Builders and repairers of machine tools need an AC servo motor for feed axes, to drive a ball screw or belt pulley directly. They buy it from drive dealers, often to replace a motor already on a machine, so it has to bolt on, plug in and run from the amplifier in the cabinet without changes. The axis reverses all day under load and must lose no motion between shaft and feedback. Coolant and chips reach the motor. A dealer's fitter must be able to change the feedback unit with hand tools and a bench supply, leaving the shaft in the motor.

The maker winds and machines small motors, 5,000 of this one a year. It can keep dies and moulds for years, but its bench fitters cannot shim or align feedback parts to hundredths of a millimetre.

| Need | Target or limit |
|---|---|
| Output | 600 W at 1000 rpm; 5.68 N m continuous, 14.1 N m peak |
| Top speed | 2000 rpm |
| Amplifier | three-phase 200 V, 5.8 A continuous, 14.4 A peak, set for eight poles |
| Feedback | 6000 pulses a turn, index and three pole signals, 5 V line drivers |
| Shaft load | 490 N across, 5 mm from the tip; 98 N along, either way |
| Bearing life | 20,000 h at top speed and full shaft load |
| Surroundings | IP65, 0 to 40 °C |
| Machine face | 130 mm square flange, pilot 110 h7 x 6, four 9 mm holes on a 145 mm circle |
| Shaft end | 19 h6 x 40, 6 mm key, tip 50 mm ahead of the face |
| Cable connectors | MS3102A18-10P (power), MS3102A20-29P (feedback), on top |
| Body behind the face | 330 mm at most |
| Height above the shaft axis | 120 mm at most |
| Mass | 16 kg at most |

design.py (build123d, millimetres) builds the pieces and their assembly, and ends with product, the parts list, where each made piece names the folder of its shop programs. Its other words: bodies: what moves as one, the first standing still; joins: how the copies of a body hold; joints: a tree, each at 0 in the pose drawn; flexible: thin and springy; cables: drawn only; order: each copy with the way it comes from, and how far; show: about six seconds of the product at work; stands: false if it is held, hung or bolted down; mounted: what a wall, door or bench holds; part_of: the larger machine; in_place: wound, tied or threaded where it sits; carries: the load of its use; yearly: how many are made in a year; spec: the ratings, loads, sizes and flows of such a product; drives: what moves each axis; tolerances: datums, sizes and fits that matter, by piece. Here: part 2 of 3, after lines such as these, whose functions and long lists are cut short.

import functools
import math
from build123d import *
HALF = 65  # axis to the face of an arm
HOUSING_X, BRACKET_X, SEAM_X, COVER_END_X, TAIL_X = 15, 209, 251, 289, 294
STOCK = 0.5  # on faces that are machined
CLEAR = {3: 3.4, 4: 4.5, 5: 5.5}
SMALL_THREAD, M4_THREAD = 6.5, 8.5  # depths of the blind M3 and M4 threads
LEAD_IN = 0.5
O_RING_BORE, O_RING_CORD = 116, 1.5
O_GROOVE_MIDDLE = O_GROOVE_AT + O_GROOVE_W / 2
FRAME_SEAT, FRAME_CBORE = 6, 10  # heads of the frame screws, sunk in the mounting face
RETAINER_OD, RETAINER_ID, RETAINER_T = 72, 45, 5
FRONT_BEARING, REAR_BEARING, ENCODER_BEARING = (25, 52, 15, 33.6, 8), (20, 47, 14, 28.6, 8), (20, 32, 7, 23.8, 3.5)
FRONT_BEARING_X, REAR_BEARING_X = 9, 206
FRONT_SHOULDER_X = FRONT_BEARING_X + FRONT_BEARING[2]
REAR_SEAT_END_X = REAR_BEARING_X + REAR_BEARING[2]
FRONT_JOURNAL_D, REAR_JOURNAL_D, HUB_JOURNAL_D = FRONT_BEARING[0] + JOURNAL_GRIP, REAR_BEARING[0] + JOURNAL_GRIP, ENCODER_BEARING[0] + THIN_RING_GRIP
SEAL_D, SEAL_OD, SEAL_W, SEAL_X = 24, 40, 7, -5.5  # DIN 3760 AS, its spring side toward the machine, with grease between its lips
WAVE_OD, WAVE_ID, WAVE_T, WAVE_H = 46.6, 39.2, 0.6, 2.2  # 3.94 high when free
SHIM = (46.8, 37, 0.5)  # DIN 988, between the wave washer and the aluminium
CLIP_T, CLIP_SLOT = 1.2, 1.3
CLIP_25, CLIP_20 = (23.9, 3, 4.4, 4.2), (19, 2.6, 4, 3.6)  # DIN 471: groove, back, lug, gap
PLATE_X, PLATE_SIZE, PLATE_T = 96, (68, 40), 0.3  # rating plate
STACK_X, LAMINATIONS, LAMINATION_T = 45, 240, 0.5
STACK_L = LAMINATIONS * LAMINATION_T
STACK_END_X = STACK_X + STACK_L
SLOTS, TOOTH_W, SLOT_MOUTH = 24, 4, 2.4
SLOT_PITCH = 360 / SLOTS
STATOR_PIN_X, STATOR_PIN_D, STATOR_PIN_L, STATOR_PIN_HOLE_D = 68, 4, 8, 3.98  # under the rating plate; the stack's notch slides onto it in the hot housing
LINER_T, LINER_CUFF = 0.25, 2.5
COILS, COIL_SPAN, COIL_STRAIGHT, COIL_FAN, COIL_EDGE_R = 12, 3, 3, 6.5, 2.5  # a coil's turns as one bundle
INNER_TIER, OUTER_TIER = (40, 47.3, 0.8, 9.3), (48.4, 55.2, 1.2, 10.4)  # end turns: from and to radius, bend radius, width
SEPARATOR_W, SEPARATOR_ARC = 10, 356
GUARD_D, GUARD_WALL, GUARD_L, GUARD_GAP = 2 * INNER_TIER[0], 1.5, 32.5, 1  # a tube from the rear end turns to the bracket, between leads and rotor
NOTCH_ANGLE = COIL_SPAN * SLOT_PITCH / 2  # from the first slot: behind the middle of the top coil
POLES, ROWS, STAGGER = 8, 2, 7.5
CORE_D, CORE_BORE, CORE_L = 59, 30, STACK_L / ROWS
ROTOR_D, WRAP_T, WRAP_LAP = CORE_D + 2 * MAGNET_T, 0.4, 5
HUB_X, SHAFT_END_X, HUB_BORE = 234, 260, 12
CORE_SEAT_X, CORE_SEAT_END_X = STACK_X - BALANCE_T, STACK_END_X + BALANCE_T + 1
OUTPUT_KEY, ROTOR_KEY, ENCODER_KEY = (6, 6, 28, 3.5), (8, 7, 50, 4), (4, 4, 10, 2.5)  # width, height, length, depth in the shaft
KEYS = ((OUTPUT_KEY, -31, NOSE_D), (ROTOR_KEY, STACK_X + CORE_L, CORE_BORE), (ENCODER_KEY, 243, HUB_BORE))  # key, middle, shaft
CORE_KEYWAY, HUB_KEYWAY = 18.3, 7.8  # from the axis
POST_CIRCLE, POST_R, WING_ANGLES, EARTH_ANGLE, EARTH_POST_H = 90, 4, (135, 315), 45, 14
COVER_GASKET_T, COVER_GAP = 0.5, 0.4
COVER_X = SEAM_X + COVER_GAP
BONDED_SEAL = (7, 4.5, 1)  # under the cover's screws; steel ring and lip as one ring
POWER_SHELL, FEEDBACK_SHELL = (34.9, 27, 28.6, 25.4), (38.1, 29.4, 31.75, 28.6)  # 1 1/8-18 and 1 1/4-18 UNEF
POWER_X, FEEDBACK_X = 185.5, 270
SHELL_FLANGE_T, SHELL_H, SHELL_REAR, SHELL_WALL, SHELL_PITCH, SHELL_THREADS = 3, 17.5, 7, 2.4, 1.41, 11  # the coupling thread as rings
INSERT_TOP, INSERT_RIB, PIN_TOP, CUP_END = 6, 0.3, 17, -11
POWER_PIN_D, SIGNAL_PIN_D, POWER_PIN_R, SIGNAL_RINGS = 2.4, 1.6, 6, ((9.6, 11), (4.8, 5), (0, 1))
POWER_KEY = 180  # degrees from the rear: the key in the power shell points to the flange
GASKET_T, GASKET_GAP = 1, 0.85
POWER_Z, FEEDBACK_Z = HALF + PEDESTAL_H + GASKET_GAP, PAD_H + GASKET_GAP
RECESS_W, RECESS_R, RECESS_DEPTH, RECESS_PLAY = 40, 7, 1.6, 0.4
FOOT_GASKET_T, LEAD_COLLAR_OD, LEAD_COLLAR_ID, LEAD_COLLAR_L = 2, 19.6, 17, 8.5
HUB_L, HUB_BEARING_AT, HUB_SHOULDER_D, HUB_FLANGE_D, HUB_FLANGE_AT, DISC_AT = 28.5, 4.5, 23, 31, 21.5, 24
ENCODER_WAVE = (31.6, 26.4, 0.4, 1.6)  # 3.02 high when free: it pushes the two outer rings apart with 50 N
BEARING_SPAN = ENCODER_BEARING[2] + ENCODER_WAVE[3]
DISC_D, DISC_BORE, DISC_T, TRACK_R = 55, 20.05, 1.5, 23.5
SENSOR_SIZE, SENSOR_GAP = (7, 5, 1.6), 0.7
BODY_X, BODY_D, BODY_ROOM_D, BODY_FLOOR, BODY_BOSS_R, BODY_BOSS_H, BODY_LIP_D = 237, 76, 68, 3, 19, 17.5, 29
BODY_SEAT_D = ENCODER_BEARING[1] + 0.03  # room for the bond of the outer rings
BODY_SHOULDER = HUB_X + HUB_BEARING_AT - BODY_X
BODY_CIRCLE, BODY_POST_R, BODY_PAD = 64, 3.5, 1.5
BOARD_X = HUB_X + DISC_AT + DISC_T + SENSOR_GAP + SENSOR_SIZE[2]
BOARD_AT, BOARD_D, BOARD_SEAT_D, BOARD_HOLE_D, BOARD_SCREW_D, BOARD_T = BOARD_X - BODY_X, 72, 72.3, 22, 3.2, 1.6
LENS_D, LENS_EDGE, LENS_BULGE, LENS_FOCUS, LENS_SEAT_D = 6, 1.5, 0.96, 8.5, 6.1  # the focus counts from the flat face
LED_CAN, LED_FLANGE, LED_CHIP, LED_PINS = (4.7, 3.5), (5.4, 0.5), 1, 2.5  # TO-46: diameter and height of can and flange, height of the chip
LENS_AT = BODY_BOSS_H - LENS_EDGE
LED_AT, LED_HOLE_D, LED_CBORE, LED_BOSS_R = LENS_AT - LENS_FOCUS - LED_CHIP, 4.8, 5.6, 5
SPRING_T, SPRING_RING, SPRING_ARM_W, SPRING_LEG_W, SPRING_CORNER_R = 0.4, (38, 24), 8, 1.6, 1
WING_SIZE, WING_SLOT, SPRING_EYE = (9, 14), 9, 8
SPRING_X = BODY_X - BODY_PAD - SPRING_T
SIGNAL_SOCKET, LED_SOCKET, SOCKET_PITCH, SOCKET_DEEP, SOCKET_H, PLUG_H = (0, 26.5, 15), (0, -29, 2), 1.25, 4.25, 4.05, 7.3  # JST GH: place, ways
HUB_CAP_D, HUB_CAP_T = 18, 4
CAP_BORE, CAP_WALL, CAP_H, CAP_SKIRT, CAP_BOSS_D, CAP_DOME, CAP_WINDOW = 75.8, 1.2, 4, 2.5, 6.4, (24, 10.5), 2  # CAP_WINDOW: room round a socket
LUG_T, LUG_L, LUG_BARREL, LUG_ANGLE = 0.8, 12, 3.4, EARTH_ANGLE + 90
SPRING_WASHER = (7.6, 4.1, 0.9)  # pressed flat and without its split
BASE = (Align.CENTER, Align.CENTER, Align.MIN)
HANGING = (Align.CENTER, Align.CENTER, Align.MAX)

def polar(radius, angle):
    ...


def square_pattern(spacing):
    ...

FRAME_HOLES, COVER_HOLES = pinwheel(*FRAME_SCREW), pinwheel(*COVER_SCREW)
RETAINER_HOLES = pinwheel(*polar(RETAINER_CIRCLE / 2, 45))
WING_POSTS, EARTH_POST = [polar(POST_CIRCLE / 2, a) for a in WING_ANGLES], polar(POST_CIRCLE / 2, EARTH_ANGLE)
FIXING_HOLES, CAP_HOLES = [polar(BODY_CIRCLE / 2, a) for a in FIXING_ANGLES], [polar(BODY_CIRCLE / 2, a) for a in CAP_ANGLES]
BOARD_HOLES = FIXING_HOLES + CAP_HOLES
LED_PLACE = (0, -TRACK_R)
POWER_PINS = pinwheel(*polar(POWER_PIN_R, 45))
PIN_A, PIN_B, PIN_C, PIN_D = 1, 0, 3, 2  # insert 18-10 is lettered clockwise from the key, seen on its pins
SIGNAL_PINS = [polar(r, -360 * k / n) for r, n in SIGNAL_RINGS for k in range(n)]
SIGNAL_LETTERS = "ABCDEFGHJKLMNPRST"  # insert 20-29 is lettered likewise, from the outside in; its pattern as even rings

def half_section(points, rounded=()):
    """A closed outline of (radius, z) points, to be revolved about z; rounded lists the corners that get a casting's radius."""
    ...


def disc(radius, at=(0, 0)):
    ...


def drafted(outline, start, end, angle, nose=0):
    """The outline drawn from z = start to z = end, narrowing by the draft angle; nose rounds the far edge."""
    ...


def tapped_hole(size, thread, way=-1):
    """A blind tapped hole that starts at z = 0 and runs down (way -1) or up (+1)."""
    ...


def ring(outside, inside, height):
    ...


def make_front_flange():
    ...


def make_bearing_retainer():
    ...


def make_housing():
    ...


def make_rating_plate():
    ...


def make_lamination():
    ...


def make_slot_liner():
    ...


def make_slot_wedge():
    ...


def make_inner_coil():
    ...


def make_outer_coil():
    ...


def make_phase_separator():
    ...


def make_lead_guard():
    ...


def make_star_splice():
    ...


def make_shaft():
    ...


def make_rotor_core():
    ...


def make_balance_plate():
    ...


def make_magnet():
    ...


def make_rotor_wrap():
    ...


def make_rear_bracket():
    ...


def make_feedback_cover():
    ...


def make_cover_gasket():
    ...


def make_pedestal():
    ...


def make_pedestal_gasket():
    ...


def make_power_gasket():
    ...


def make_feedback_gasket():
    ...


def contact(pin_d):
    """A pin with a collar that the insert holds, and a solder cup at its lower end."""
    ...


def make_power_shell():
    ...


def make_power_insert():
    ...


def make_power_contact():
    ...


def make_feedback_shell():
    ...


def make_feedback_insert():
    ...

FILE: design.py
def make_feedback_contact():
    return contact(SIGNAL_PIN_D)


# ---------------------------------------------------------------- encoder

HUB_SHOULDER_AT = HUB_BEARING_AT + BEARING_SPAN + ENCODER_BEARING[2]
HUB_R, DISC_SEAT_R = HUB_JOURNAL_D / 2, ENCODER_BEARING[0] / 2
HUB_FRONT = [(HUB_R - LEAD_IN, 0), (HUB_R, LEAD_IN), (HUB_R, HUB_SHOULDER_AT), (HUB_SHOULDER_D / 2, HUB_SHOULDER_AT),
             (HUB_SHOULDER_D / 2, HUB_FLANGE_AT), (HUB_FLANGE_D / 2, HUB_FLANGE_AT)]
HUB_REAR = [(DISC_SEAT_R - LEAD_IN, HUB_L), (DISC_SEAT_R, HUB_L - LEAD_IN), (DISC_SEAT_R, DISC_AT), (HUB_FLANGE_D / 2, DISC_AT)]


def make_encoder_hub():
    bore = [(HUB_BORE / 2 + LEAD_IN, HUB_L), (HUB_BORE / 2, HUB_L - LEAD_IN), (HUB_BORE / 2, LEAD_IN), (HUB_BORE / 2 + LEAD_IN, 0)]
    with BuildPart() as hub:
        revolve(half_section([*HUB_FRONT, *HUB_REAR[::-1], *bore]), Axis.Z)
        with Locations((0, 0, HUB_BEARING_AT - CLIP_SLOT)):
            add(ring(HUB_FLANGE_D, CLIP_20[0], CLIP_SLOT), mode=Mode.SUBTRACT)
        Box(HUB_KEYWAY, ENCODER_KEY[0], HUB_L, align=(Align.MIN, Align.CENTER, Align.MIN), mode=Mode.SUBTRACT)
    return hub.part


def make_hub_cap():
    """It carries the centre screw's load across the hub's bore."""
    with BuildPart() as cap:
        Cylinder(HUB_CAP_D / 2, HUB_CAP_T, align=BASE)
        chamfer(cap.edges().sort_by(Axis.Z)[-1], LEAD_IN)
        Hole(CLEAR[5] / 2)
    return cap.part


def body_room():
    with BuildSketch() as sketch:
        Circle(BODY_ROOM_D / 2)
        with Locations(*BOARD_HOLES):
            Circle(BODY_POST_R, mode=Mode.SUBTRACT)
        fillet(sketch.vertices(), 2.5)
    return sketch.sketch


def body_boss():
    with BuildSketch() as sketch:
        Circle(BODY_BOSS_R + 0.6)
        with Locations(LED_PLACE):
            Circle(LED_BOSS_R)
        fillet(sketch.vertices(), 2)
    return sketch.sketch


BODY_H = BOARD_AT + BOARD_T
BODY_BOARD_SEAT = [(BOARD_SEAT_D / 2, BODY_H), (BOARD_SEAT_D / 2, BOARD_AT), (BODY_CIRCLE / 2 - 5, BOARD_AT)]
BODY_BEARING_SEAT = [(BODY_SEAT_D / 2 + LEAD_IN, BODY_BOSS_H), (BODY_SEAT_D / 2, BODY_BOSS_H - LEAD_IN), (BODY_SEAT_D / 2, BODY_SHOULDER), (BODY_LIP_D / 2, BODY_SHOULDER)]
BODY_TURNED = [(BODY_LIP_D / 2, -BODY_PAD), (BODY_D, -BODY_PAD), (BODY_D, BODY_H), *BODY_BOARD_SEAT, (BODY_CIRCLE / 2 - 5, BODY_BOSS_H), *BODY_BEARING_SEAT]


@functools.cache
def encoder_body_casting():
    with BuildPart() as casting:
        add(drafted(disc(BODY_D / 2), 0, BODY_H + STOCK, 1))
        add(drafted(body_room(), BODY_H + STOCK, BODY_FLOOR, 2, nose=1), mode=Mode.SUBTRACT)
        add(drafted(body_boss(), BODY_FLOOR, BODY_BOSS_H, 2.5))
        fillet(casting.faces().filter_by(Plane.XY).sort_by(Axis.Z)[1].inner_wires()[0].edges(), 1)
        for place in FIXING_HOLES:
            add(drafted(disc(BODY_POST_R + 0.3, place), 0, -BODY_PAD, 10))
        revolve(half_section([  # cored bore
            (0, 0), (BODY_LIP_D / 2 - 0.6, 0), (BODY_LIP_D / 2 - 0.4, BODY_SHOULDER + STOCK), (ENCODER_BEARING[1] / 2 - 0.9, BODY_SHOULDER + STOCK),
            (ENCODER_BEARING[1] / 2 - 0.3, BODY_BOSS_H), (0, BODY_BOSS_H)]), Axis.Z, mode=Mode.SUBTRACT)
    return casting.part


def make_encoder_body():
    with BuildPart() as body:
        add(encoder_body_casting())
        revolve(half_section(BODY_TURNED), Axis.Z, mode=Mode.INTERSECT)
        with Locations(*[(u, v, BOARD_AT) for u, v in BOARD_HOLES]):
            add(tapped_hole(3, SMALL_THREAD), mode=Mode.SUBTRACT)
        with Locations(*[(u, v, -BODY_PAD) for u, v in FIXING_HOLES]):
            add(tapped_hole(3, SMALL_THREAD, 1), mode=Mode.SUBTRACT)
        with Locations(Location((*LED_PLACE, 0), (180, 0, 0))):
            CounterBoreHole(LED_HOLE_D / 2, LED_CBORE / 2, LED_AT + LED_FLANGE[1])
        with Locations((*LED_PLACE, LENS_AT)):
            Cylinder(LENS_SEAT_D / 2, LENS_EDGE, align=BASE, mode=Mode.SUBTRACT)
    return body.part


def spring_plate_outline():
    """A stiff ring with two arms, hung on two pairs of slender legs: one pair runs to the slotted wings, the other, square to it, to the encoder's eyes.
    Each pair bends sideways to follow the shaft's run-out, with 20 to 80 N a mm, and takes torque along its length, with 3200 N m a radian."""
    p, q = POST_CIRCLE / 2, BODY_CIRCLE / 2
    with BuildSketch() as half:
        Rectangle(math.hypot(p, q), SPRING_ARM_W, math.degrees(math.atan2(q, p)), align=(Align.MIN, Align.CENTER))
        with Locations((p + SPRING_LEG_W / 2, q + SPRING_LEG_W / 2)):
            Rectangle(2 * p, 2 * q, align=Align.MAX, mode=Mode.INTERSECT)
            Rectangle(p, SPRING_LEG_W, align=Align.MAX)
            Rectangle(SPRING_LEG_W, q, align=Align.MAX)
        with Locations((p, 0)):
            Rectangle(*WING_SIZE)
        with Locations((0, q)):
            Rectangle(SPRING_EYE, SPRING_EYE)
    with BuildSketch() as sketch:
        Circle(SPRING_RING[0] / 2)
        with PolarLocations(0, 2, WING_ANGLES[0]):
            add(half.sketch)
        fillet(sketch.vertices(), SPRING_CORNER_R)
        Circle(SPRING_RING[1] / 2, mode=Mode.SUBTRACT)
        with Locations(*FIXING_HOLES):
            Circle(CLEAR[3] / 2, mode=Mode.SUBTRACT)
        with PolarLocations(p, 2, WING_ANGLES[0]):
            SlotOverall(WING_SLOT, CLEAR[3], rotation=90, mode=Mode.SUBTRACT)
    return sketch.sketch


def make_spring_plate():
    with BuildPart() as plate:
        extrude(spring_plate_outline(), amount=SPRING_T)
    return plate.part


def make_encoder_board():
    with BuildPart() as board:
        with BuildSketch():
            Circle(BOARD_D / 2)
            Circle(BOARD_HOLE_D / 2, mode=Mode.SUBTRACT)
            with Locations(*BOARD_HOLES):
                Circle(BOARD_SCREW_D / 2, mode=Mode.SUBTRACT)
        extrude(amount=BOARD_T)
    return board.part


def make_encoder_cap():
    """It stands on the board on two bosses, keeps dust from the disc and the harness from the turning hub."""
    with BuildPart() as cap:
        add(drafted(disc(CAP_BORE / 2 + CAP_WALL), -CAP_SKIRT, CAP_H, 1, nose=CAP_WALL + 0.6))
        add(drafted(disc(CAP_DOME[0] / 2 + CAP_WALL), CAP_H - CAP_WALL, CAP_DOME[1], 2, nose=CAP_WALL + 0.6))
        add(drafted(disc(CAP_BORE / 2), -CAP_SKIRT, CAP_H - CAP_WALL, 1, nose=0.6), mode=Mode.SUBTRACT)
        add(drafted(disc(CAP_DOME[0] / 2), CAP_H - CAP_WALL, CAP_DOME[1] - CAP_WALL, 2, nose=0.6), mode=Mode.SUBTRACT)
        for place in CAP_HOLES:
            add(drafted(disc(CAP_BOSS_D / 2, place), CAP_H - CAP_WALL, 0, 2))
        with BuildSketch():
            with Locations(*CAP_HOLES):
                Circle(CLEAR[3] / 2)
            for u, v, ways in (SIGNAL_SOCKET, LED_SOCKET):
                with Locations((u, v)):
                    RectangleRounded(socket_length(ways) + 2 * CAP_WINDOW, SOCKET_DEEP + 2 * CAP_WINDOW, CAP_WINDOW)
        extrude(amount=CAP_H, mode=Mode.SUBTRACT)
    return cap.part


def make_code_disc():
    return ring(DISC_D, DISC_BORE, DISC_T)


def make_photo_sensor():
    with BuildPart() as sensor:
        Box(*SENSOR_SIZE, align=HANGING)
    return sensor.part


def make_encoder_led():
    with BuildPart() as led:
        for diameter, height in (LED_CAN, LED_FLANGE):
            Cylinder(diameter / 2, height, align=BASE)
        with GridLocations(LED_PINS, 0, 2, 1):
            Box(0.5, 0.5, 4, align=HANGING)
    return led.part


def make_collimator_lens():
    with BuildPart() as lens:
        with BuildSketch(Plane.XZ):
            with BuildLine():
                TangentArc((0, LENS_EDGE + LENS_BULGE), (LENS_D / 2, LENS_EDGE), tangent=(1, 0))
                Polyline((LENS_D / 2, LENS_EDGE), (LENS_D / 2, 0), (0, 0), (0, LENS_EDGE + LENS_BULGE))
            make_face()
        revolve(axis=Axis.Z)
    return lens.part


def socket_length(ways):
    return (ways - 1) * SOCKET_PITCH + 4.5


def socket(ways):
    with BuildPart() as body:
        Box(socket_length(ways), SOCKET_DEEP, SOCKET_H, align=BASE)
        add(plug(ways, 0), mode=Mode.SUBTRACT)
    return body.part


def plug(ways, grip=0.04):
    with BuildPart() as body:
        with BuildSketch(Plane.XY.offset(1.6)):
            Rectangle((ways - 1) * SOCKET_PITCH + 2.5 + grip, 2.6 + grip)
            with Locations((0, 1.3)):
                Rectangle(2, 0.9)  # key
        extrude(amount=PLUG_H - 1.6)
    return body.part


def make_signal_socket():
    return socket(SIGNAL_SOCKET[2])


def make_signal_plug():
    return plug(SIGNAL_SOCKET[2])


def make_led_socket():
    return socket(LED_SOCKET[2])


def make_led_plug():
    return plug(LED_SOCKET[2])


# ---------------------------------------------------------------- standard parts

def inner_ring(bore, outside, width, land, ball):
    with BuildPart() as part:
        with BuildSketch(Plane.XZ) as race:
            with Locations((bore / 2, 0)):
                Rectangle((land - bore) / 2, width, align=Align.MIN)
            chamfer(race.vertices().group_by(Axis.X)[0], 0.3)
            with Locations(((bore + outside) / 4, width / 2)):
                Circle(ball / 2 + 0.03, mode=Mode.SUBTRACT)
        revolve(axis=Axis.Z)
    return part.part


def outer_ring(bore, outside, width, land, ball):
    """With the row of balls and the two seals, which lie a little below its faces."""
    wall = (land - bore) / 2
    with BuildPart() as part:
        with BuildSketch(Plane.XZ) as race:
            with Locations((outside / 2 - wall, 0)):
                Rectangle(wall, width, align=Align.MIN)
            chamfer(race.vertices().group_by(Axis.X)[-1], 0.3)
            with Locations(((bore + outside) / 4, width / 2)):
                Circle(ball / 2)
            with Locations((land / 2 + 0.1, 0.7), (land / 2 + 0.1, width - 0.7)):
                Rectangle((outside - land - wall) / 2, 0.8, align=(Align.MIN, Align.CENTER))
        revolve(axis=Axis.Z)
    return part.part


def make_shaft_seal():
    """Its closed back, with the dust lip, lies on z = 0; the sprung lip opens toward +z."""
    r, h, w = SEAL_D / 2, (SEAL_OD - SEAL_D) / 2, SEAL_W
    case = [(0.93, 0), (1, 0.1), (1, 0.9), (0.93, 1), (0.76, 1), (0.72, 0.95), (0.72, 0.28)]
    lip = [(0.3, 0.28), (0.25, 0.42), (0.3, 0.56), (0.3, 0.76), (0.36, 0.8), (0.36, 0.88), (0.3, 0.95), (0.23, 0.95), (0, 0.72), (0.205, 0.28), (0.22, 0)]
    dust_lip = [(0.25, 0.02), (0.25, 0.2), (0, 0.1), (0, 0.04)]
    with BuildPart() as seal:
        with BuildSketch(Plane.XZ):
            with BuildLine():
                Polyline(*[(r + a * h, b * w) for a, b in case], *[(r + a * w, b * w) for a, b in lip], close=True)
            make_face()
            with Locations((r + 0.34 * w, 0.66 * w)):
                Circle(0.07 * w)  # garter spring
            with BuildLine():
                Polyline(*[(r + a * w, b * w) for a, b in dust_lip], close=True)
            make_face()
        revolve(axis=Axis.Z)
    return seal.part


def make_o_ring():
    with BuildPart() as o_ring:
        Torus((O_RING_BORE + O_RING_CORD) / 2, O_RING_CORD / 2)
    return o_ring.part


def wave_washer(outside, inside, thickness, height):
    rise = (height - thickness) / 2
    rims = [Edge.make_spline([(*polar(d / 2, a), rise + rise * math.cos(math.radians(3 * a))) for a in range(0, 360, 10)], periodic=True) for d in (inside, outside)]
    with BuildPart() as washer:
        extrude(Face.make_surface_from_curves(*rims), amount=thickness, dir=(0, 0, 1))
    return washer.part


def circlip(groove, back, lug, gap):
    inner, across = groove / 2, gap / 2 + 2
    with BuildPart() as clip:
        with BuildSketch() as flat:
            with Locations((0, 0.2 * back)):
                Circle(inner + 0.8 * back)
            with Locations((-across, -0.6 * inner), (across, -0.6 * inner)):
                Rectangle(4, inner + lug, align=(Align.CENTER, Align.MAX))
            Circle(inner + lug, mode=Mode.INTERSECT)
            Circle(inner, mode=Mode.SUBTRACT)
            Rectangle(gap, inner + 2 * lug, align=(Align.CENTER, Align.MAX), mode=Mode.SUBTRACT)
            fillet(flat.vertices(), 0.15 * back)
            down = math.sqrt((inner + lug - 2) ** 2 - across**2)
            with Locations((-across, -down), (across, -down)):
                Circle(1, mode=Mode.SUBTRACT)  # for the pliers
        extrude(amount=CLIP_T)
    return clip.part


def parallel_key(width, height, length, depth):
    with BuildPart() as key:
        with BuildSketch():
            SlotOverall(length, width)
        extrude(amount=height)
        chamfer(key.edges().group_by(Axis.Z)[0] + key.edges().group_by(Axis.Z)[-1], 0.25)
    return key.part


def make_stator_pin():
    with BuildPart() as pin:
        Cylinder(STATOR_PIN_D / 2, STATOR_PIN_L, align=BASE)
        chamfer(pin.edges().filter_by(GeomType.CIRCLE), 0.1 * STATOR_PIN_D)
    return pin.part


def cap_screw(size, length):
    head, key = {4: (7, 3), 5: (8.5, 4)}[size]
    with BuildPart() as screw:
        Cylinder(head / 2, size, align=BASE)
        Cylinder(size / 2, length, align=HANGING)
        ends = screw.edges().filter_by(GeomType.CIRCLE).sort_by(Axis.Z)
        chamfer([ends[0], ends[-1]], 0.1 * size)
        with BuildSketch(Plane.XY.offset(size)):
            RegularPolygon(key / 2, 6, major_radius=False)
        extrude(amount=-size / 2, mode=Mode.SUBTRACT)
    return screw.part


def pan_screw(size, length):
    head, high = {3: (5.6, 2.4), 4: (8, 3.1)}[size]
    with BuildPart() as screw:
        Cylinder(head / 2, high, align=BASE)
        fillet(screw.edges().sort_by(Axis.Z)[-1], 0.6 * high)
        Cylinder(size / 2, length, align=HANGING)
        chamfer(screw.edges().sort_by(Axis.Z)[0], 0.1 * size)
        with BuildSketch(Plane.XY.offset(high)):  # cross recess
            Rectangle(size, 0.2 * size)
            Rectangle(0.2 * size, size)
        extrude(amount=-high / 2, mode=Mode.SUBTRACT)
    return screw.part


def make_earth_lug():
    with BuildPart() as lug:
        with BuildSketch():
            Circle(4)
            Rectangle(LUG_L - 4, LUG_BARREL - 0.4, align=(Align.MIN, Align.CENTER))
            Circle(4.3 / 2, mode=Mode.SUBTRACT)
        extrude(amount=LUG_T)
        with BuildSketch(Plane.YZ.offset(LUG_L)):
            with Locations((0, LUG_BARREL / 2 + 0.1)):
                Circle(LUG_BARREL / 2)
                Circle(1.05, mode=Mode.SUBTRACT)
        extrude(amount=-5)
    return lug.part


# ---------------------------------------------------------------- placing

MOTOR_AXIS = Plane((0, 0, HALF), x_dir=(0, 1, 0), z_dir=(1, 0, 0)).location
FORWARD = Rot(180, 0, 0)  # a screw's head, or the seal's open side, toward the shaft's tip
TOP_COIL = 90
FIRST_SLOT = TOP_COIL - NOTCH_ANGLE
STACK_MIDDLE_X = STACK_X + STACK_L / 2
TURNS_AT = COIL_STRAIGHT + COIL_FAN  # where the end turns begin, from the stack's face


def station(x, u=0, v=0, turn=0):
    return MOTOR_AXIS * Location((u, v, x), (0, 0, turn))


def on_top(x, height, u=0, v=0):
    return Location((x + u, v, HALF + height))


def keyway(key, middle, d):
    return MOTOR_AXIS * Plane((d / 2 - key[3], 0, middle), x_dir=(0, 0, 1), z_dir=(1, 0, 0)).location


def coil_angle(k):
    return TOP_COIL + 360 * k / COILS


def magnet_angle(k):
    return 360 * (k % POLES) / POLES + (k // POLES - 0.5) * STAGGER


def crown_x(tier):
    return STACK_END_X + TURNS_AT + tier[2] + tier[3]


STAR_R, STAR_X, STAR_ANGLE = 43.5, crown_x(INNER_TIER) + 2.3, coil_angle(7)

if __name__ == "__main__":
    lamination, liner, wedge, separator = make_lamination(), make_slot_liner(), make_slot_wedge(), make_phase_separator()
    inner_coil, outer_coil, magnet = make_inner_coil(), make_outer_coil(), make_magnet()
    core, balance_plate, o_ring = make_rotor_core(), make_balance_plate(), make_o_ring()
    encoder_inner, encoder_outer = inner_ring(*ENCODER_BEARING), outer_ring(*ENCODER_BEARING)
    power_contact, feedback_contact = make_power_contact(), make_feedback_contact()
    bonded_seal = ring(*BONDED_SEAL)
    m5x20, m5x55, m4x12 = cap_screw(5, 20), cap_screw(5, 55), cap_screw(4, 12)
    m4x45, m3x30, m3x10, m3x6 = pan_screw(4, 45), pan_screw(3, 30), pan_screw(3, 10), pan_screw(3, 6)
    slot_angles = [FIRST_SLOT + k * SLOT_PITCH for k in range(SLOTS)]
    encoder_seats = [HUB_X + HUB_BEARING_AT + k * BEARING_SPAN for k in range(2)]
    squeeze = (GASKET_T + GASKET_GAP) / 2
    assembly = Compound(children=[
        station(HOUSING_X) * make_housing(),  # Housing-1
        station(0) * make_front_flange(),  # Front flange-1
        station(BRACKET_X) * make_rear_bracket(),  # Rear bracket-1
        station(COVER_X) * make_feedback_cover(),  # Feedback cover-1
        station(SEAM_X + (COVER_GAP - COVER_GASKET_T) / 2) * make_cover_gasket(),  # Cover gasket-1
        *[station(x) * o_ring for x in (HOUSING_X + O_GROOVE_MIDDLE, BRACKET_X - O_GROOVE_MIDDLE)],  # Spigot O-ring
        *[station(FRAME_SEAT, u, v) * FORWARD * m5x20 for u, v in FRAME_HOLES],  # Flange screw, thread lock
        *[station(SEAM_X, u, v) * m5x55 for u, v in FRAME_HOLES],  # Bracket screw, thread lock
        *[station(COVER_END_X, u, v) * bonded_seal for u, v in COVER_HOLES],  # Bonded seal
        *[station(COVER_END_X + BONDED_SEAL[2], u, v) * m4x45 for u, v in COVER_HOLES],  # Cover screw
        on_top(PLATE_X, HALF) * make_rating_plate(),  # Rating plate-1
        on_top(STATOR_PIN_X, HALF - STATOR_PIN_L) * make_stator_pin(),  # Stator pin-1
        *[station(STACK_X + k * LAMINATION_T, turn=FIRST_SLOT) * lamination for k in range(LAMINATIONS)],  # Stator lamination
        *[station(STACK_X - LINER_CUFF, turn=a) * liner for a in slot_angles],  # Slot liner
        *[station(STACK_X - LINER_CUFF, turn=a) * wedge for a in slot_angles],  # Slot wedge
        *[station(STACK_MIDDLE_X, turn=coil_angle(k)) * outer_coil for k in range(0, COILS, 2)],  # Outer stator coil
        *[station(STACK_MIDDLE_X, turn=coil_angle(k)) * inner_coil for k in range(1, COILS, 2)],  # Inner stator coil
        *[station(x, turn=coil_angle(6)) * separator for x in (STACK_X - TURNS_AT - 1 - SEPARATOR_W, STACK_END_X + TURNS_AT + 1)],  # Phase separator
        station(STAR_X, *polar(STAR_R, STAR_ANGLE), STAR_ANGLE) * Location((0, 4.5, 0), (90, 0, 0)) * make_star_splice(),  # Star splice-1
        station(BRACKET_X - STOCK - GUARD_GAP - GUARD_L) * make_lead_guard(),  # Lead guard-1
        station(0) * make_shaft(),  # Shaft-1
        keyway(*KEYS[0]) * parallel_key(*OUTPUT_KEY),  # Output key-1
        keyway(*KEYS[1]) * parallel_key(*ROTOR_KEY),  # Rotor key-1
        keyway(*KEYS[2]) * parallel_key(*ENCODER_KEY),  # Encoder key-1
        *[station(STACK_X + k * CORE_L) * core for k in range(ROWS)],  # Rotor core
        *[station(x) * balance_plate for x in (CORE_SEAT_X, STACK_END_X)],  # Balance plate
        *[station(STACK_X + k // POLES * CORE_L + 0.1, turn=magnet_angle(k)) * magnet for k in range(ROWS * POLES)],  # Rotor magnet
        station(STACK_X - WRAP_LAP) * make_rotor_wrap(),  # Rotor wrap-1
        station(FRONT_BEARING_X) * inner_ring(*FRONT_BEARING),  # Front bearing inner ring-1
        station(FRONT_BEARING_X) * outer_ring(*FRONT_BEARING),  # Front bearing outer ring-1
        station(FRONT_BEARING_X - CLIP_T) * circlip(*CLIP_25),  # Shaft circlip-1
        station(FRONT_SHOULDER_X) * make_bearing_retainer(),  # Bearing retainer-1
        *[station(FRONT_SHOULDER_X + RETAINER_T, u, v) * m4x12 for u, v in RETAINER_HOLES],  # Retainer screw, thread lock
        station(SEAL_X + SEAL_W) * FORWARD * make_shaft_seal(),  # Shaft seal-1
        station(REAR_BEARING_X) * inner_ring(*REAR_BEARING),  # Rear bearing inner ring-1
        station(REAR_BEARING_X) * outer_ring(*REAR_BEARING),  # Rear bearing outer ring-1
        station(REAR_SEAT_END_X) * wave_washer(WAVE_OD, WAVE_ID, WAVE_T, WAVE_H),  # Wave washer-1
        station(REAR_SEAT_END_X + WAVE_H) * ring(*SHIM),  # Shim ring-1
        station(BRACKET_X - STOCK, *EARTH_POST, LUG_ANGLE) * FORWARD * make_earth_lug(),  # Earth lug-1
        station(BRACKET_X - STOCK - LUG_T, *EARTH_POST) * FORWARD * ring(*SPRING_WASHER),  # Spring washer-1
        station(BRACKET_X - STOCK - LUG_T - SPRING_WASHER[2], *EARTH_POST) * FORWARD * pan_screw(4, 8),  # Earth screw-1
        station(HUB_X) * make_encoder_hub(),  # Encoder hub-1
        station(HUB_X + DISC_AT) * make_code_disc(),  # Code disc-1
        *[station(x) * encoder_inner for x in encoder_seats],  # Encoder bearing inner ring
        *[station(x) * encoder_outer for x in encoder_seats],  # Encoder bearing outer ring
        station(encoder_seats[0] + ENCODER_BEARING[2]) * wave_washer(*ENCODER_WAVE),  # Encoder wave washer-1
        station(HUB_X + HUB_BEARING_AT - CLIP_T) * circlip(*CLIP_20),  # Hub circlip-1
        station(HUB_X + HUB_L) * make_hub_cap(),  # Hub cap-1
        station(HUB_X + HUB_L + HUB_CAP_T) * cap_screw(5, 16),  # Centre screw, thread lock-1
        station(BODY_X) * make_encoder_body(),  # Encoder body-1
        station(BODY_X + LED_AT, *LED_PLACE) * make_encoder_led(),  # Encoder LED-1
        station(BODY_X + LENS_AT, *LED_PLACE) * make_collimator_lens(),  # Collimator lens-1
        station(SPRING_X) * make_spring_plate(),  # Spring plate-1
        station(BOARD_X) * make_encoder_board(),  # Encoder board-1
        station(BOARD_X, *LED_PLACE) * make_photo_sensor(),  # Photo sensor-1
        station(BOARD_X + BOARD_T, *SIGNAL_SOCKET[:2]) * make_signal_socket(),  # Signal socket-1
        station(BOARD_X + BOARD_T, *SIGNAL_SOCKET[:2]) * make_signal_plug(),  # Signal plug-1
        station(BOARD_X + BOARD_T, *LED_SOCKET[:2], 180) * make_led_socket(),  # LED socket-1
        station(BOARD_X + BOARD_T, *LED_SOCKET[:2], 180) * make_led_plug(),  # LED plug-1
        *[station(SPRING_X, u, v) * FORWARD * m3x6 for u, v in FIXING_HOLES],  # Encoder screw, thread lock
        *[station(BOARD_X + BOARD_T, u, v) * m3x6 for u, v in FIXING_HOLES],  # Encoder screw, thread lock
        *[station(SPRING_X + SPRING_T, u, v) * m3x6 for u, v in WING_POSTS],  # Encoder screw, thread lock
        station(BOARD_X + BOARD_T) * make_encoder_cap(),  # Encoder cap-1
        *[station(BOARD_X + BOARD_T + CAP_H, u, v) * m3x10 for u, v in CAP_HOLES],  # Encoder cap screw, thread lock
        on_top(POWER_X, HALF - (FOOT_GASKET_T - RECESS_DEPTH) / 2) * make_pedestal_gasket(),  # Pedestal gasket-1
        on_top(POWER_X, HALF) * make_pedestal(),  # Pedestal-1

        on_top(POWER_X, POWER_Z - squeeze) * make_power_gasket(),  # Power gasket-1
        on_top(POWER_X, POWER_Z) * Rot(0, 0, POWER_KEY) * make_power_shell(),  # Power receptacle shell-1
        on_top(POWER_X, POWER_Z) * make_power_insert(),  # Power receptacle insert-1
        *[on_top(POWER_X, POWER_Z, u, v) * power_contact for u, v in POWER_PINS],  # Power contact
        *[on_top(POWER_X, POWER_Z + SHELL_FLANGE_T, u, v) * m3x30 for u, v in square_pattern(POWER_SHELL[1])],  # Pedestal screw, thread lock
        on_top(FEEDBACK_X, FEEDBACK_Z - squeeze) * make_feedback_gasket(),  # Feedback gasket-1
        on_top(FEEDBACK_X, FEEDBACK_Z) * make_feedback_shell(),  # Feedback receptacle shell-1
        on_top(FEEDBACK_X, FEEDBACK_Z) * make_feedback_insert(),  # Feedback receptacle insert-1
        *[on_top(FEEDBACK_X, FEEDBACK_Z, u, v) * feedback_contact for u, v in SIGNAL_PINS],  # Feedback contact
        *[on_top(FEEDBACK_X, FEEDBACK_Z + SHELL_FLANGE_T, u, v) * m3x10 for u, v in square_pattern(FEEDBACK_SHELL[1])],  # Receptacle screw, thread lock
    ])

# ---------------------------------------------------------------- wiring

def way(x, u, v, heading):
    """A point of a cable in the frame: station, across, above the axis."""
    return ["frame", [x, u, HALF + v], list(heading)]


def round_way(x, radius, angle, turning, rising=0):
    """A point of a cable that runs round the axis."""
    return way(x, *polar(radius, angle), (rising, *polar(turning, angle + 90)))


def tier_of(k):
    return INNER_TIER if k % 2 else OUTER_TIER


def coil_end(k, offset, turning, rising):
    tier = tier_of(k)
    return round_way(crown_x(tier), (tier[0] + tier[1]) / 2, coil_angle(k) + offset, turning, rising)


def coil_link(k, phase):
    """Sleeved wire from coil k to the next coil of its phase; each phase has a level of its own."""
    level, radius = crown_x(OUTER_TIER) + 1.5 + 2 * phase, OUTER_TIER[0] - 0.5
    run = [round_way(level, radius, coil_angle(k) + a, 1) for a in (30, 45, 60)]
    return {"d": 1.6, "finish": "yellow plastic", "through": [coil_end(k, 8, 1, 0.5), *run, coil_end(k + 3, -8, 1, -0.5)]}


def star_tail(k):
    """From the last coil of a phase into the crimped star point."""
    seat = polar(0.9, 120 * k)
    radial, along = polar(1, STAR_ANGLE), polar(1, STAR_ANGLE + 90)
    mouth = [STAR_R * radial[i] + seat[0] * radial[i] + 4.5 * along[i] for i in (0, 1)]
    level = crown_x(OUTER_TIER) + 7.5
    run = [round_way(level, STAR_R + 2 * (9 - k), a, -1) for a in range(round(coil_angle(k)) - 5, round(STAR_ANGLE) + 20, -30)]
    return {"d": 1.6, "finish": "yellow plastic", "through": [coil_end(k, 10, -0.2, 1), *run, way(STAR_X + seat[1], *mouth, (0, -along[0], -along[1]))]}


UP, DOWN, REARWARD, FORWARDS = (0, 0, 1), (0, 0, -1), (1, 0, 0), (-1, 0, 0)
PHASE_STARTS = (0, -1, 1)  # the first coils of U, V and W: in this order the shaft turns anticlockwise, seen from its tip
LEAD_X, LEAD_LANE, LEAD_RISE_V = POWER_X + POWER_PINS[0][0], 1.3, 61  # the leads rise side by side behind the end turns
BOW_X, BOW_R = LEAD_X + 14, 6.5  # their slack lies outside the lead guard


def to_power_cup(pin, x, lane):
    """Through the gasket's collar to a solder cup."""
    u, v = POWER_PINS[pin]
    return [way(x, lane, LEAD_RISE_V, UP), way(POWER_X + u, v, POWER_Z + CUP_END, UP)]


def phase_lead(start, pin, colour):
    """Laced to its coil, then a bow that lets the receptacle be lifted 30 mm for soldering."""
    side = math.copysign(1, POWER_PINS[pin][1])
    if start == 0:
        lane = LEAD_LANE
        bow = [coil_end(start, -15, -0.1, 1), way(BOW_X - BOW_R, lane + 2 * BOW_R, 51, REARWARD), way(BOW_X, lane + BOW_R, 51, (0, -1, -0.1))]
    else:
        lane = POWER_PINS[pin][1]
        bow = [coil_end(start, 0, 0, 1), way(BOW_X - BOW_R, side * 21, 38.5, REARWARD), way(BOW_X, side * 13, 42.5, (0, -side, 0.5))]
    back = way(BOW_X - BOW_R, lane, 50, (-1, 0, 0.3))
    return {"d": 2, "finish": colour + " plastic", "through": [*bow, back, *to_power_cup(pin, LEAD_X, lane)]}


def earth_lead():
    """The longest of the four, so that it is the last to be pulled tight."""
    x, along = BRACKET_X - STOCK - LUG_BARREL / 2 - 0.1, polar(1, LUG_ANGLE)
    barrel = [EARTH_POST[i] + LUG_L * along[i] for i in (0, 1)]
    return {"d": 2, "finish": "green plastic", "through": [
        way(x, *barrel, (0, *along)), round_way(x, 49, 90, 1), round_way(x, 50, 115, 1), round_way(x - BOW_R, 51, 123, 0, -1),
        round_way(x - 2 * BOW_R, 52, 115, -1, -0.1), way(LEAD_X + 1, -11.5, 52.3, (-0.4, 1, 0.3)), *to_power_cup(PIN_D, LEAD_X - 2.5, -5.2)]}


PLUG_X = BOARD_X + BOARD_T + PLUG_H
FEEDBACK_PINOUT = {  # signal and contact, in the order of the signal plug's ways; contacts S and T are spare
    "+5 V": "H", "0 V": "G", "A": "A", "/A": "B", "B": "C", "/B": "D", "Z": "E", "/Z": "F",
    "U": "K", "/U": "L", "V": "M", "/V": "N", "W": "P", "/W": "R", "frame": "J"}
SIGNAL_CUPS = [SIGNAL_PINS[SIGNAL_LETTERS.index(letter)] for letter in FEEDBACK_PINOUT.values()]
WIRE_COLOURS = ("red", "black", *["blue", "white", "yellow", "white", "green", "white", "purple", "white", "grey", "white", "orange", "white"], "green")
LOOP_X, LOOP_V, LOOP_R = PLUG_X + 13, 19, 5
WIRE_LAYERS, LAYER_PITCH = (0, 1, 1, 0, 4, 4, 4, 4, 3, 2, 4, 0, 4, 2, 0), 2.5  # above the band the wires cross in layers to their cups


def service_loop(k):
    """Laced as a flat band, between the encoder's cap and the cover; it lets the cover come back 50 mm, to reach the plug."""
    (u, v), across = SIGNAL_CUPS[k], (k - (SIGNAL_SOCKET[2] - 1) / 2) * SOCKET_PITCH
    return [way(LOOP_X - LOOP_R, across, LOOP_V, DOWN), way(LOOP_X, across, LOOP_V - LOOP_R, REARWARD), way(LOOP_X + LOOP_R, across, LOOP_V, UP),
            way(LOOP_X + 3 - WIRE_LAYERS[k] * LAYER_PITCH, across, 36, (-0.4, 0, 1)), way(FEEDBACK_X + u, v, FEEDBACK_Z + CUP_END, UP)]


def signal_wire(k):
    loop = service_loop(k)
    return {"d": 1, "finish": WIRE_COLOURS[k] + " plastic", "through": [way(PLUG_X, loop[0][1][1], SIGNAL_SOCKET[1], REARWARD), *loop]}


def led_wire(side):
    below, pin = -CAP_BORE / 2 - CAP_WALL - 2, side * LED_PINS / 2
    return {"d": 1, "finish": ("red" if side > 0 else "black") + " plastic", "through": [
        way(BODY_X + LED_AT - 4, pin, -TRACK_R, FORWARDS), way(SPRING_X, pin, -TRACK_R, FORWARDS), way(SPRING_X - 6, side, -32, DOWN),
        way(BODY_X, side * 0.7, below, REARWARD), way(PLUG_X, side * 0.7, below, REARWARD), way(PLUG_X + 6, side * 0.7, (below + LED_SOCKET[1]) / 2, UP),
        way(PLUG_X, side * SOCKET_PITCH / 2, LED_SOCKET[1], FORWARDS)]}


# ---------------------------------------------------------------- the product

def copies(name, count, first=1):
    return [f"{name}-{k}" for k in range(first, first + count)]


def put(names, toward=None, travel=0):
    names = [names] if isinstance(names, str) else names
    return {"put": names, "from": list(toward), "travel": travel} if toward else {"put": names}


def outward(angle):
    return (0, *polar(1, angle))


def made(folder, material, finish):
    return {"folder": folder, "material": material, "finish": finish}


def bought(name, material, finish, grams):
    return {"bought": name, "material": material, "finish": finish, "grams": grams}


def seat(diameter, z, size, position=None, ra=0.8):
    return {"at": [diameter / 2, 0, z], "size": size, "ra": ra, **({"position": position} if position else {})}


def face_place(radius, z, place):
    return {"at": [radius, 0, z], "place": place}


def bearing(name, k=1):
    return [f"{name} bearing inner ring-{k}", f"{name} bearing outer ring-{k}"]


PAINT, OLIVE = "#26292a paint", "#5d6040 paint"  # the shells' olive drab is a conductive chromate on their plating
POWER_RECEPTACLE = "circular connector MS3102A18-10P, box mount, 4 pins, 500 V, 23 A"
FEEDBACK_RECEPTACLE = "circular connector MS3102A20-29P, box mount, 17 pins, 500 V, 13 A"
MAGNET_WIRE = "enamelled copper magnet wire 1.06 mm, class F, 46 turns"
SHEETS, LINERS, WEDGES = copies("Stator lamination", LAMINATIONS), copies("Slot liner", SLOTS), copies("Slot wedge", SLOTS)
COIL_NAMES = [f"{'Inner' if k % 2 else 'Outer'} stator coil-{k // 2 + 1}" for k in range(COILS)]
MAGNETS = copies("Rotor magnet", ROWS * POLES)

product = {
    "name": "AC servo motor, 600 W, 1000 rpm",
    "yearly": 5000,
    "part_of": "machine tool feed axis",
    "stands": False,
    "mounted": ["Front flange-1"],
    "pieces": {
        "Housing": made("housing", "aluminium 6063-T6", PAINT),
        "Front flange": made("front_flange", "aluminium A380", PAINT),
        "Rear bracket": made("rear_bracket", "aluminium A380", PAINT),
        "Feedback cover": made("feedback_cover", "aluminium A380", PAINT),
        "Pedestal": made("pedestal", "aluminium A380", PAINT),
        "Rating plate": made("rating_plate", "aluminium 1050-H14", "aluminium"),
        "Stator lamination": made("stator_lamination", "electrical steel M400-50A", "steel"),
        "Slot liner": made("slot_liner", "PET", "#efe9d2 plastic"),  # class F: the film is faced with resin-filled polyester fleece
        "Slot wedge": {**made("slot_wedge", "PET", "#e3d3a4 plastic"), "flexible": True},  # as the liners
        "Phase separator": made("phase_separator", "PET", "#efe9d2 plastic"),  # as the liners
        "Lead guard": made("lead_guard", "phenolic laminate", "#8a5a2b plastic"),  # on glass cloth, for class F
        "Shaft": made("shaft", "steel C45", "bright steel"),
        "Rotor core": made("rotor_core", "steel C45", "steel"),
        "Balance plate": made("balance_plate", "brass C360", "brass"),
        "Bearing retainer": made("bearing_retainer", "mild steel S235", "zinc steel"),
        "Encoder hub": made("encoder_hub", "stainless steel 303", "stainless steel"),
        "Hub cap": made("hub_cap", "steel C45", "zinc steel"),
        "Encoder body": made("encoder_body", "aluminium A380", "aluminium"),
        "Encoder cap": made("encoder_cap", "PBT-GF30", "black plastic"),
        "Spring plate": made("spring_plate", "stainless spring steel 301", "stainless steel"),
        "Encoder board": made("encoder_board", "FR4", "green"),
        "Cover gasket": made("cover_gasket", "rubber NBR", "black rubber"),
        "Pedestal gasket": made("pedestal_gasket", "rubber NBR", "black rubber"),
        "Power gasket": made("power_gasket", "rubber NBR", "black rubber"),
        "Feedback gasket": made("feedback_gasket", "rubber NBR", "black rubber"),
        # The wire is bought, and wound and drawn in by the maker
        "Outer stator coil": bought(MAGNET_WIRE, "copper", "copper", 135),
        "Inner stator coil": bought(MAGNET_WIRE + ", short end turns", "copper", "copper", 129),
        "Star splice": bought("insulated parallel crimp splice 4 mm2", "copper, tinned", "white plastic", 0.7),
        "Rotor magnet": bought("ferrite arc segment magnet, crowned, R29.5 x 6 x 60, Br 0.43 T, HcJ 400 kA/m", "ferrite", "#3a3a3c paint", 38),
        "Rotor wrap": bought("glass banding tape 0.2 mm, resin-rich, two layers", "glass fibre", "#c9c07a plastic", 22),
        "Front bearing inner ring": {"bought": "BEARING 6205"},
        "Front bearing outer ring": {"bought": "BEARING 6205"},
        "Rear bearing inner ring": {"bought": "BEARING 6204"},
        "Rear bearing outer ring": {"bought": "BEARING 6204"},
        "Encoder bearing inner ring": {"bought": "BEARING 6804"},
        "Encoder bearing outer ring": {"bought": "BEARING 6804"},
        "Shaft seal": bought("rotary shaft seal 24 x 40 x 7, type AS, nbr", "rubber", "black rubber", 12),
        "Spigot O-ring": {"bought": "ORING 116x1.5", "material": "rubber NBR"},
        "Wave washer": {**bought("wave spring washer for bearing 6204, 46.6 x 39.2 x 0.6, 90 N", "spring steel", "bright steel", 2.3), "flexible": True},
        "Encoder wave washer": {**bought("wave spring washer for bearing 6201, 31.6 x 26.4 x 0.4, 50 N", "spring steel", "bright steel", 0.74), "flexible": True},
        "Shim ring": bought("shim ring 37 x 47 x 0.5, steel, DIN 988", "spring steel", "bright steel", 2.5),
        "Bonded seal": bought("bonded seal M4, 4.5 x 7 x 1, nitrile", "steel", "zinc steel", 0.15),
        "Stator pin": {"bought": "ISO2338 4x8"},
        "Shaft circlip": {**bought("shaft circlip DIN 471 25 x 1.2, groove 23.9 x 1.3", "spring steel", "blackened spring steel", 1.8), "flexible": True},
        "Hub circlip": {**bought("shaft circlip DIN 471 20 x 1.2, groove 19 x 1.3", "spring steel", "blackened spring steel", 1.3), "flexible": True},
        "Output key": bought("parallel key DIN6885 A 6 x 6 x 28, steel C45", "steel C45", "bright steel", 7.5),
        "Rotor key": bought("parallel key DIN6885 A 8 x 7 x 50, steel C45", "steel C45", "bright steel", 21),
        "Encoder key": bought("parallel key DIN6885 A 4 x 4 x 10, steel C45", "steel C45", "bright steel", 1.1),
        "Code disc": bought("glass code disc 55 x 20 x 1.5, 1500 lines with index and pole tracks", "glass", "clear", 7.7),
        "Photo sensor": bought("phased-array optical encoder sensor, six channels, differential scanning, fourfold interpolation, LED current control", "epoxy", "black plastic", 0.2),
        "Encoder LED": bought("infrared point-source LED, TO-46 with flat window, 850 nm, chip 0.15, 50 mA", "steel", "nickel", 0.3),
        "Collimator lens": bought("singlet lens 6 mm, plano-convex, f 10 mm, glass", "glass", "clear glass", 0.14),
        "Signal socket": bought("board socket JST GH BM15B-GHS-TBT, 15 ways, 1 A", "PA6-GF30", "#e9e2cf plastic", 0.6),
        "Signal plug": bought("wire plug JST GH GHR-15V-S, 15 ways, 1 A", "PBT-GF30", "white plastic", 0.4),
        "LED socket": bought("board socket JST GH BM02B-GHS-TBT, 2 ways, 1 A", "PA6-GF30", "#e9e2cf plastic", 0.2),
        "LED plug": bought("wire plug JST GH GHR-02V-S, 2 ways, 1 A", "PBT-GF30", "white plastic", 0.1),
        "Power receptacle shell": bought(POWER_RECEPTACLE, "aluminium", OLIVE, 15),
        "Power receptacle insert": bought(POWER_RECEPTACLE, "bakelite", "black plastic", 8),
        "Power contact": bought(POWER_RECEPTACLE, "brass", "silver", 1.1),
        "Feedback receptacle shell": bought(FEEDBACK_RECEPTACLE, "aluminium", OLIVE, 17),
        "Feedback receptacle insert": bought(FEEDBACK_RECEPTACLE, "bakelite", "black plastic", 10),
        "Feedback contact": bought(FEEDBACK_RECEPTACLE, "brass", "silver", 0.5),
        "Earth lug": bought("bare ring terminal 1.5 mm2, M4", "copper, tinned", "tin", 0.6),
        "Spring washer": bought("spring lock washer M4, DIN 127 B, 4.1 x 7.6 x 0.9", "spring steel", "blackened steel", 0.2),
        # Torques in N m: M5 5, M4 1.5, M3 0.5. On the pedestal's and the receptacle's screws the thread lock also seals their through holes.
        "Flange screw, thread lock": {"bought": "ISO4762 M5x20", "finish": "blackened steel"},
        "Bracket screw, thread lock": {"bought": "ISO4762 M5x55", "finish": "blackened steel"},
        "Retainer screw, thread lock": {"bought": "ISO4762 M4x12", "finish": "blackened steel"},
        "Centre screw, thread lock": {"bought": "ISO4762 M5x16", "finish": "blackened steel"},
        "Cover screw": {"bought": "ISO7045 M4x45", "finish": "blackened steel"},
        "Pedestal screw, thread lock": {"bought": "ISO7045 M3x30", "finish": "blackened steel"},
        "Receptacle screw, thread lock": {"bought": "ISO7045 M3x10", "finish": "blackened steel"},
        "Encoder screw, thread lock": {"bought": "ISO7045 M3x6"},
        "Encoder cap screw, thread lock": {"bought": "ISO7045 M3x10", "finish": "blackened steel"},
        "Earth screw": {"bought": "ISO7045 M4x8"},
    },
    "bodies": {
        "frame": ["Housing-1"],
        "rotor": ["Shaft-1", "Output key-1", "Rotor key-1", "Encoder key-1", *copies("Rotor core", ROWS), *copies("Balance plate", 2), *MAGNETS, "Rotor wrap-1",
                  "Front bearing inner ring-1", "Rear bearing inner ring-1", "Shaft circlip-1", "Encoder hub-1", "Code disc-1",
                  *copies("Encoder bearing inner ring", 2), "Hub circlip-1", "Hub cap-1", "Centre screw, thread lock-1"],
    },
    "joins": [
        *[[a, b, "weld"] for a, b in zip(SHEETS, SHEETS[1:])],  # TIG seams along the six grooves
        *[[sheet, "Housing-1", "press"] for sheet in SHEETS],  # the housing is heated to 170 C and shrunk on
        ["Stator pin-1", "Housing-1", "press"],
        *[[liner, SHEETS[0], "glue"] for liner in LINERS],  # glue in the stator is its baked varnish
        *[[coil_name, LINERS[(2 * k + side) % SLOTS], "glue"] for k, coil_name in enumerate(COIL_NAMES) for side in (0, COIL_SPAN)],
        *[[WEDGES[(2 * k + side) % SLOTS], coil_name, "glue"] for k, coil_name in enumerate(COIL_NAMES) for side in (0, COIL_SPAN)],
        *[[separator, COIL_NAMES[0], "glue"] for separator in copies("Phase separator", 2)],
        *[["Lead guard-1", coil_name, "glue"] for coil_name in COIL_NAMES[1::2]],
        ["Star splice-1", COIL_NAMES[7], "glue"],  # crimped on the three tails, then laced to this coil and varnished
        *[[piece, "Shaft-1", "press"] for piece in (*copies("Rotor core", ROWS), *copies("Balance plate", 2))],  # heated and shrunk on
        *[[piece, "Shaft-1", "press"] for piece in ("Output key-1", "Rotor key-1", "Encoder key-1", "Front bearing inner ring-1", "Rear bearing inner ring-1")],
        *[[magnet, f"Rotor core-{k // POLES + 1}", "glue"] for k, magnet in enumerate(MAGNETS)],  # in a jig that is clocked by the keyway
        *[[f"Balance plate-{k}", f"Rotor core-{k}", "glue"] for k in (1, 2)],  # wicked in once they are cold, as hot brass eases its grip on the shaft
        *[["Rotor wrap-1", plate, "glue"] for plate in copies("Balance plate", 2)],  # its resin also cures onto the magnets and fills their gaps
        ["Shaft seal-1", "Front flange-1", "press"],  # its rubber coat is 0.2 over its nominal size when free
        *[[piece, "Encoder hub-1", "press"] for piece in copies("Encoder bearing inner ring", 2)],
        *[[piece, "Encoder body-1", "glue"] for piece in copies("Encoder bearing outer ring", 2)],  # the front one on its shoulder; the wave washer preloads the pair while it cures
        ["Code disc-1", "Encoder hub-1", "glue"],  # centred on its tracks, with its index over the keyway
        *[[piece, "Encoder body-1", "glue"] for piece in ("Encoder LED-1", "Collimator lens-1")],
        *[[piece, "Encoder board-1", "solder"] for piece in ("Photo sensor-1", "Signal socket-1", "LED socket-1")],
        *[[f"{name} plug-1", f"{name} socket-1", "press"] for name in ("Signal", "LED")],  # they are held by their contacts and a thumb latch
        ["Rating plate-1", "Housing-1", "glue"],
    ],
    "joints": [{"name": "shaft", "type": "hinge", "on": "frame", "moves": "rotor", "at": [STACK_MIDDLE_X, 0, HALF], "axis": [1, 0, 0]}],
    # Four coils of 46 turns a phase give 1.24 N m an ampere at 20 C, and 1.03 with the magnets at 110 C, after a heat run in air of 40 C: less drag,
    # 5.8 N m at 5.8 A and 14.3 N m at 14.4 A. Cold, they make 150 V between lines at 2000 rpm; a phase has 1.31 ohm and 9.5 mH.
    "drives": [{"joint": "shaft", "by": [COIL_NAMES[0], MAGNETS[0]], "rated": 5.68, "peak": 14.1, "speed": 12000, "brake": False}],
    # Rails, both from the amplifier in its cabinet, which also holds the fuses, the overload trip and the stop circuit:
    #   three-phase 200 V, 5.8 A rated and 14.4 A peak: power receptacle A, B, C (23 A) - three leads of 1.3 mm2 - coils U, V, W, four each, in star;
    #   D - earth lead - lug on the rear bracket; housing, flange, pedestal and power shell follow through bare faces that are screwed metal to metal,
    #   cover and feedback shell through their screws.
    #   5 V, 0.15 A: feedback receptacle H and G - two wires - signal plug - fuse - encoder board; the sensor holds its light level by feeding the LED
    #   8 to 35 mA through the LED plug.
    # Encoder: A, B, Z, U, V, W and their inverses - line drivers - twelve wires of 26 AWG - feedback receptacle A to F and K to R - the amplifier's line receivers;
    #   J - signal plug - the board's earth pad - encoder body - spring plate - rear bracket. There is no brake and no fan.
    "cables": [
        phase_lead(0, PIN_A, "red"), phase_lead(-1, PIN_B, "white"), phase_lead(1, PIN_C, "blue"), earth_lead(),
        *[coil_link(start + 3 * k, start % 3) for start in PHASE_STARTS for k in range(3)],
        *[star_tail(start + 9) for start in PHASE_STARTS],
        *[signal_wire(k) for k in range(SIGNAL_SOCKET[2])], led_wire(1), led_wire(-1),
    ],
    "order": [
        {"group": "stator", "steps": [
            put(SHEETS[0]),
            *[put(sheet, REARWARD, 5) for sheet in SHEETS[1:]],
            put(LINERS, REARWARD, STACK_L + 10),
            {"put": COIL_NAMES[0::2], "in_place": "wound"},
            put(WEDGES[0::4] + WEDGES[3::4], REARWARD, STACK_L + 30),  # the inserter pushes them in behind their coils, before the end turns are formed
            {"put": COIL_NAMES[1::2], "in_place": "wound"},
            put(WEDGES[1::4] + WEDGES[2::4], REARWARD, STACK_L + 30),
            put("Phase separator-1", FORWARDS, 15),
            put("Phase separator-2", REARWARD, 15),
            put("Lead guard-1", REARWARD, 20),
            put("Star splice-1", REARWARD, 30)]},
        {"group": "flange", "steps": [
            put("Front flange-1"),
            put(bearing("Front"), REARWARD, 20),
            put("Bearing retainer-1", REARWARD, 10),
            put(copies("Retainer screw, thread lock", 4), REARWARD, 20),
            put("Spigot O-ring-1", REARWARD, 20)]},
        {"group": "rotor", "steps": [
            put("Shaft-1"),
            put("Balance plate-1", REARWARD, 230),
            put(["Rotor key-1", "Encoder key-1"], outward(0), 10),
            put("Rotor core-1", REARWARD, 220),
            put("Rotor core-2", REARWARD, 160),
            put("Balance plate-2", REARWARD, 100),
            *[put(magnet, outward(magnet_angle(k)), 15) for k, magnet in enumerate(MAGNETS)],
            {"put": ["Rotor wrap-1"], "in_place": "wound"},
            put(bearing("Rear"), REARWARD, 60),
            put("@flange", FORWARDS, 90),  # pressed on by a sleeve that bears on the inner ring, through the seal's seat
            put("Shaft circlip-1", FORWARDS, 65)]},
        {"group": "bracket", "steps": [
            put("Rear bracket-1"),
            put("Spigot O-ring-2", FORWARDS, 10),
            put("Shim ring-1", FORWARDS, 25),
            put("Wave washer-1", FORWARDS, 25),
            put("Earth lug-1", FORWARDS, 10),
            put("Spring washer-1", FORWARDS, 10),
            put("Earth screw-1", FORWARDS, 15)]},
        {"group": "board", "steps": [
            put("Encoder board-1"),
            put("Photo sensor-1", FORWARDS, 5),
            put(["Signal socket-1", "LED socket-1"], REARWARD, 5)]},
        {"group": "hub", "steps": [
            put("Encoder hub-1"),
            put(bearing("Encoder", 2), FORWARDS, 25)]},
        {"group": "encoder", "steps": [
            put("Encoder body-1"),
            put("Encoder LED-1", FORWARDS, 25),
            put("Collimator lens-1", REARWARD, 15),
            put(bearing("Encoder", 1), REARWARD, 30),
            put("Encoder wave washer-1", REARWARD, 25),
            put("@hub", REARWARD, 35),  # pressed into the front inner ring, which rests on a sleeve, until the circlip's groove is clear
            put("Hub circlip-1", FORWARDS, 10),
            put("Code disc-1", REARWARD, 10),
            put("@board", REARWARD, 10),
            put(copies("Encoder screw, thread lock", 2, 3), REARWARD, 10),
            put("Spring plate-1", FORWARDS, 10),
            put(copies("Encoder screw, thread lock", 2), FORWARDS, 10)]},
        {"group": "cover", "steps": [
            put("Feedback cover-1"),
            put("Feedback gasket-1", UP, 10),
            put(["Feedback receptacle shell-1", "Feedback receptacle insert-1", *copies("Feedback contact", len(SIGNAL_PINS))], UP, 20),
            put(copies("Receptacle screw, thread lock", 4), UP, 30)]},
        put("Housing-1"),
        put("Stator pin-1", UP, 12),
        put("@stator", FORWARDS, 200),  # its three leads are fed out through the top while the rear is open
        put("@rotor", FORWARDS, 260),
        put(copies("Flange screw, thread lock", 4), FORWARDS, 30),
        put("@bracket", REARWARD, 70),  # the earth lead follows them before it closes
        put(copies("Bracket screw, thread lock", 4), REARWARD, 65),
        put("Shaft seal-1", FORWARDS, 60),
        put("@encoder", REARWARD, 40),
        put("Hub cap-1", REARWARD, 15),
        put("Centre screw, thread lock-1", REARWARD, 25),
        put("Encoder cap-1", REARWARD, 20),
        put(copies("Encoder cap screw, thread lock", 2), REARWARD, 20),
        put("LED plug-1", REARWARD, 10),
        put(copies("Encoder screw, thread lock", 2, 5), REARWARD, 45),  # with the rotor locked by direct current and the encoder turned to zero
        put("Cover gasket-1", REARWARD, 30),  # onto the heads of the bracket's screws
        put("Signal plug-1", REARWARD, 10),  # the only end of the cover's harness
        put("@cover", REARWARD, 40),
        put(copies("Bonded seal", 4), REARWARD, 10),
        put(copies("Cover screw", 4), REARWARD, 60),
        put("Pedestal gasket-1", UP, 15),
        put("Pedestal-1", UP, 10),
        put("Power gasket-1", UP, 10),
        put(["Power receptacle shell-1", "Power receptacle insert-1", *copies("Power contact", len(POWER_PINS))], UP, 20),
        put(copies("Pedestal screw, thread lock", 4), UP, 50),
        put("Rating plate-1", UP, 5),
        put("Output key-1", outward(0), 10),
    ],
    "show": [
        {"move": {"shaft": 90}, "seconds": 1},
        {"move": {"shaft": -90}, "seconds": 1},
        {"move": {"shaft": 1080}, "seconds": 2.5, "steady": True},
        {"move": {"shaft": 0}, "seconds": 1.5},
    ],
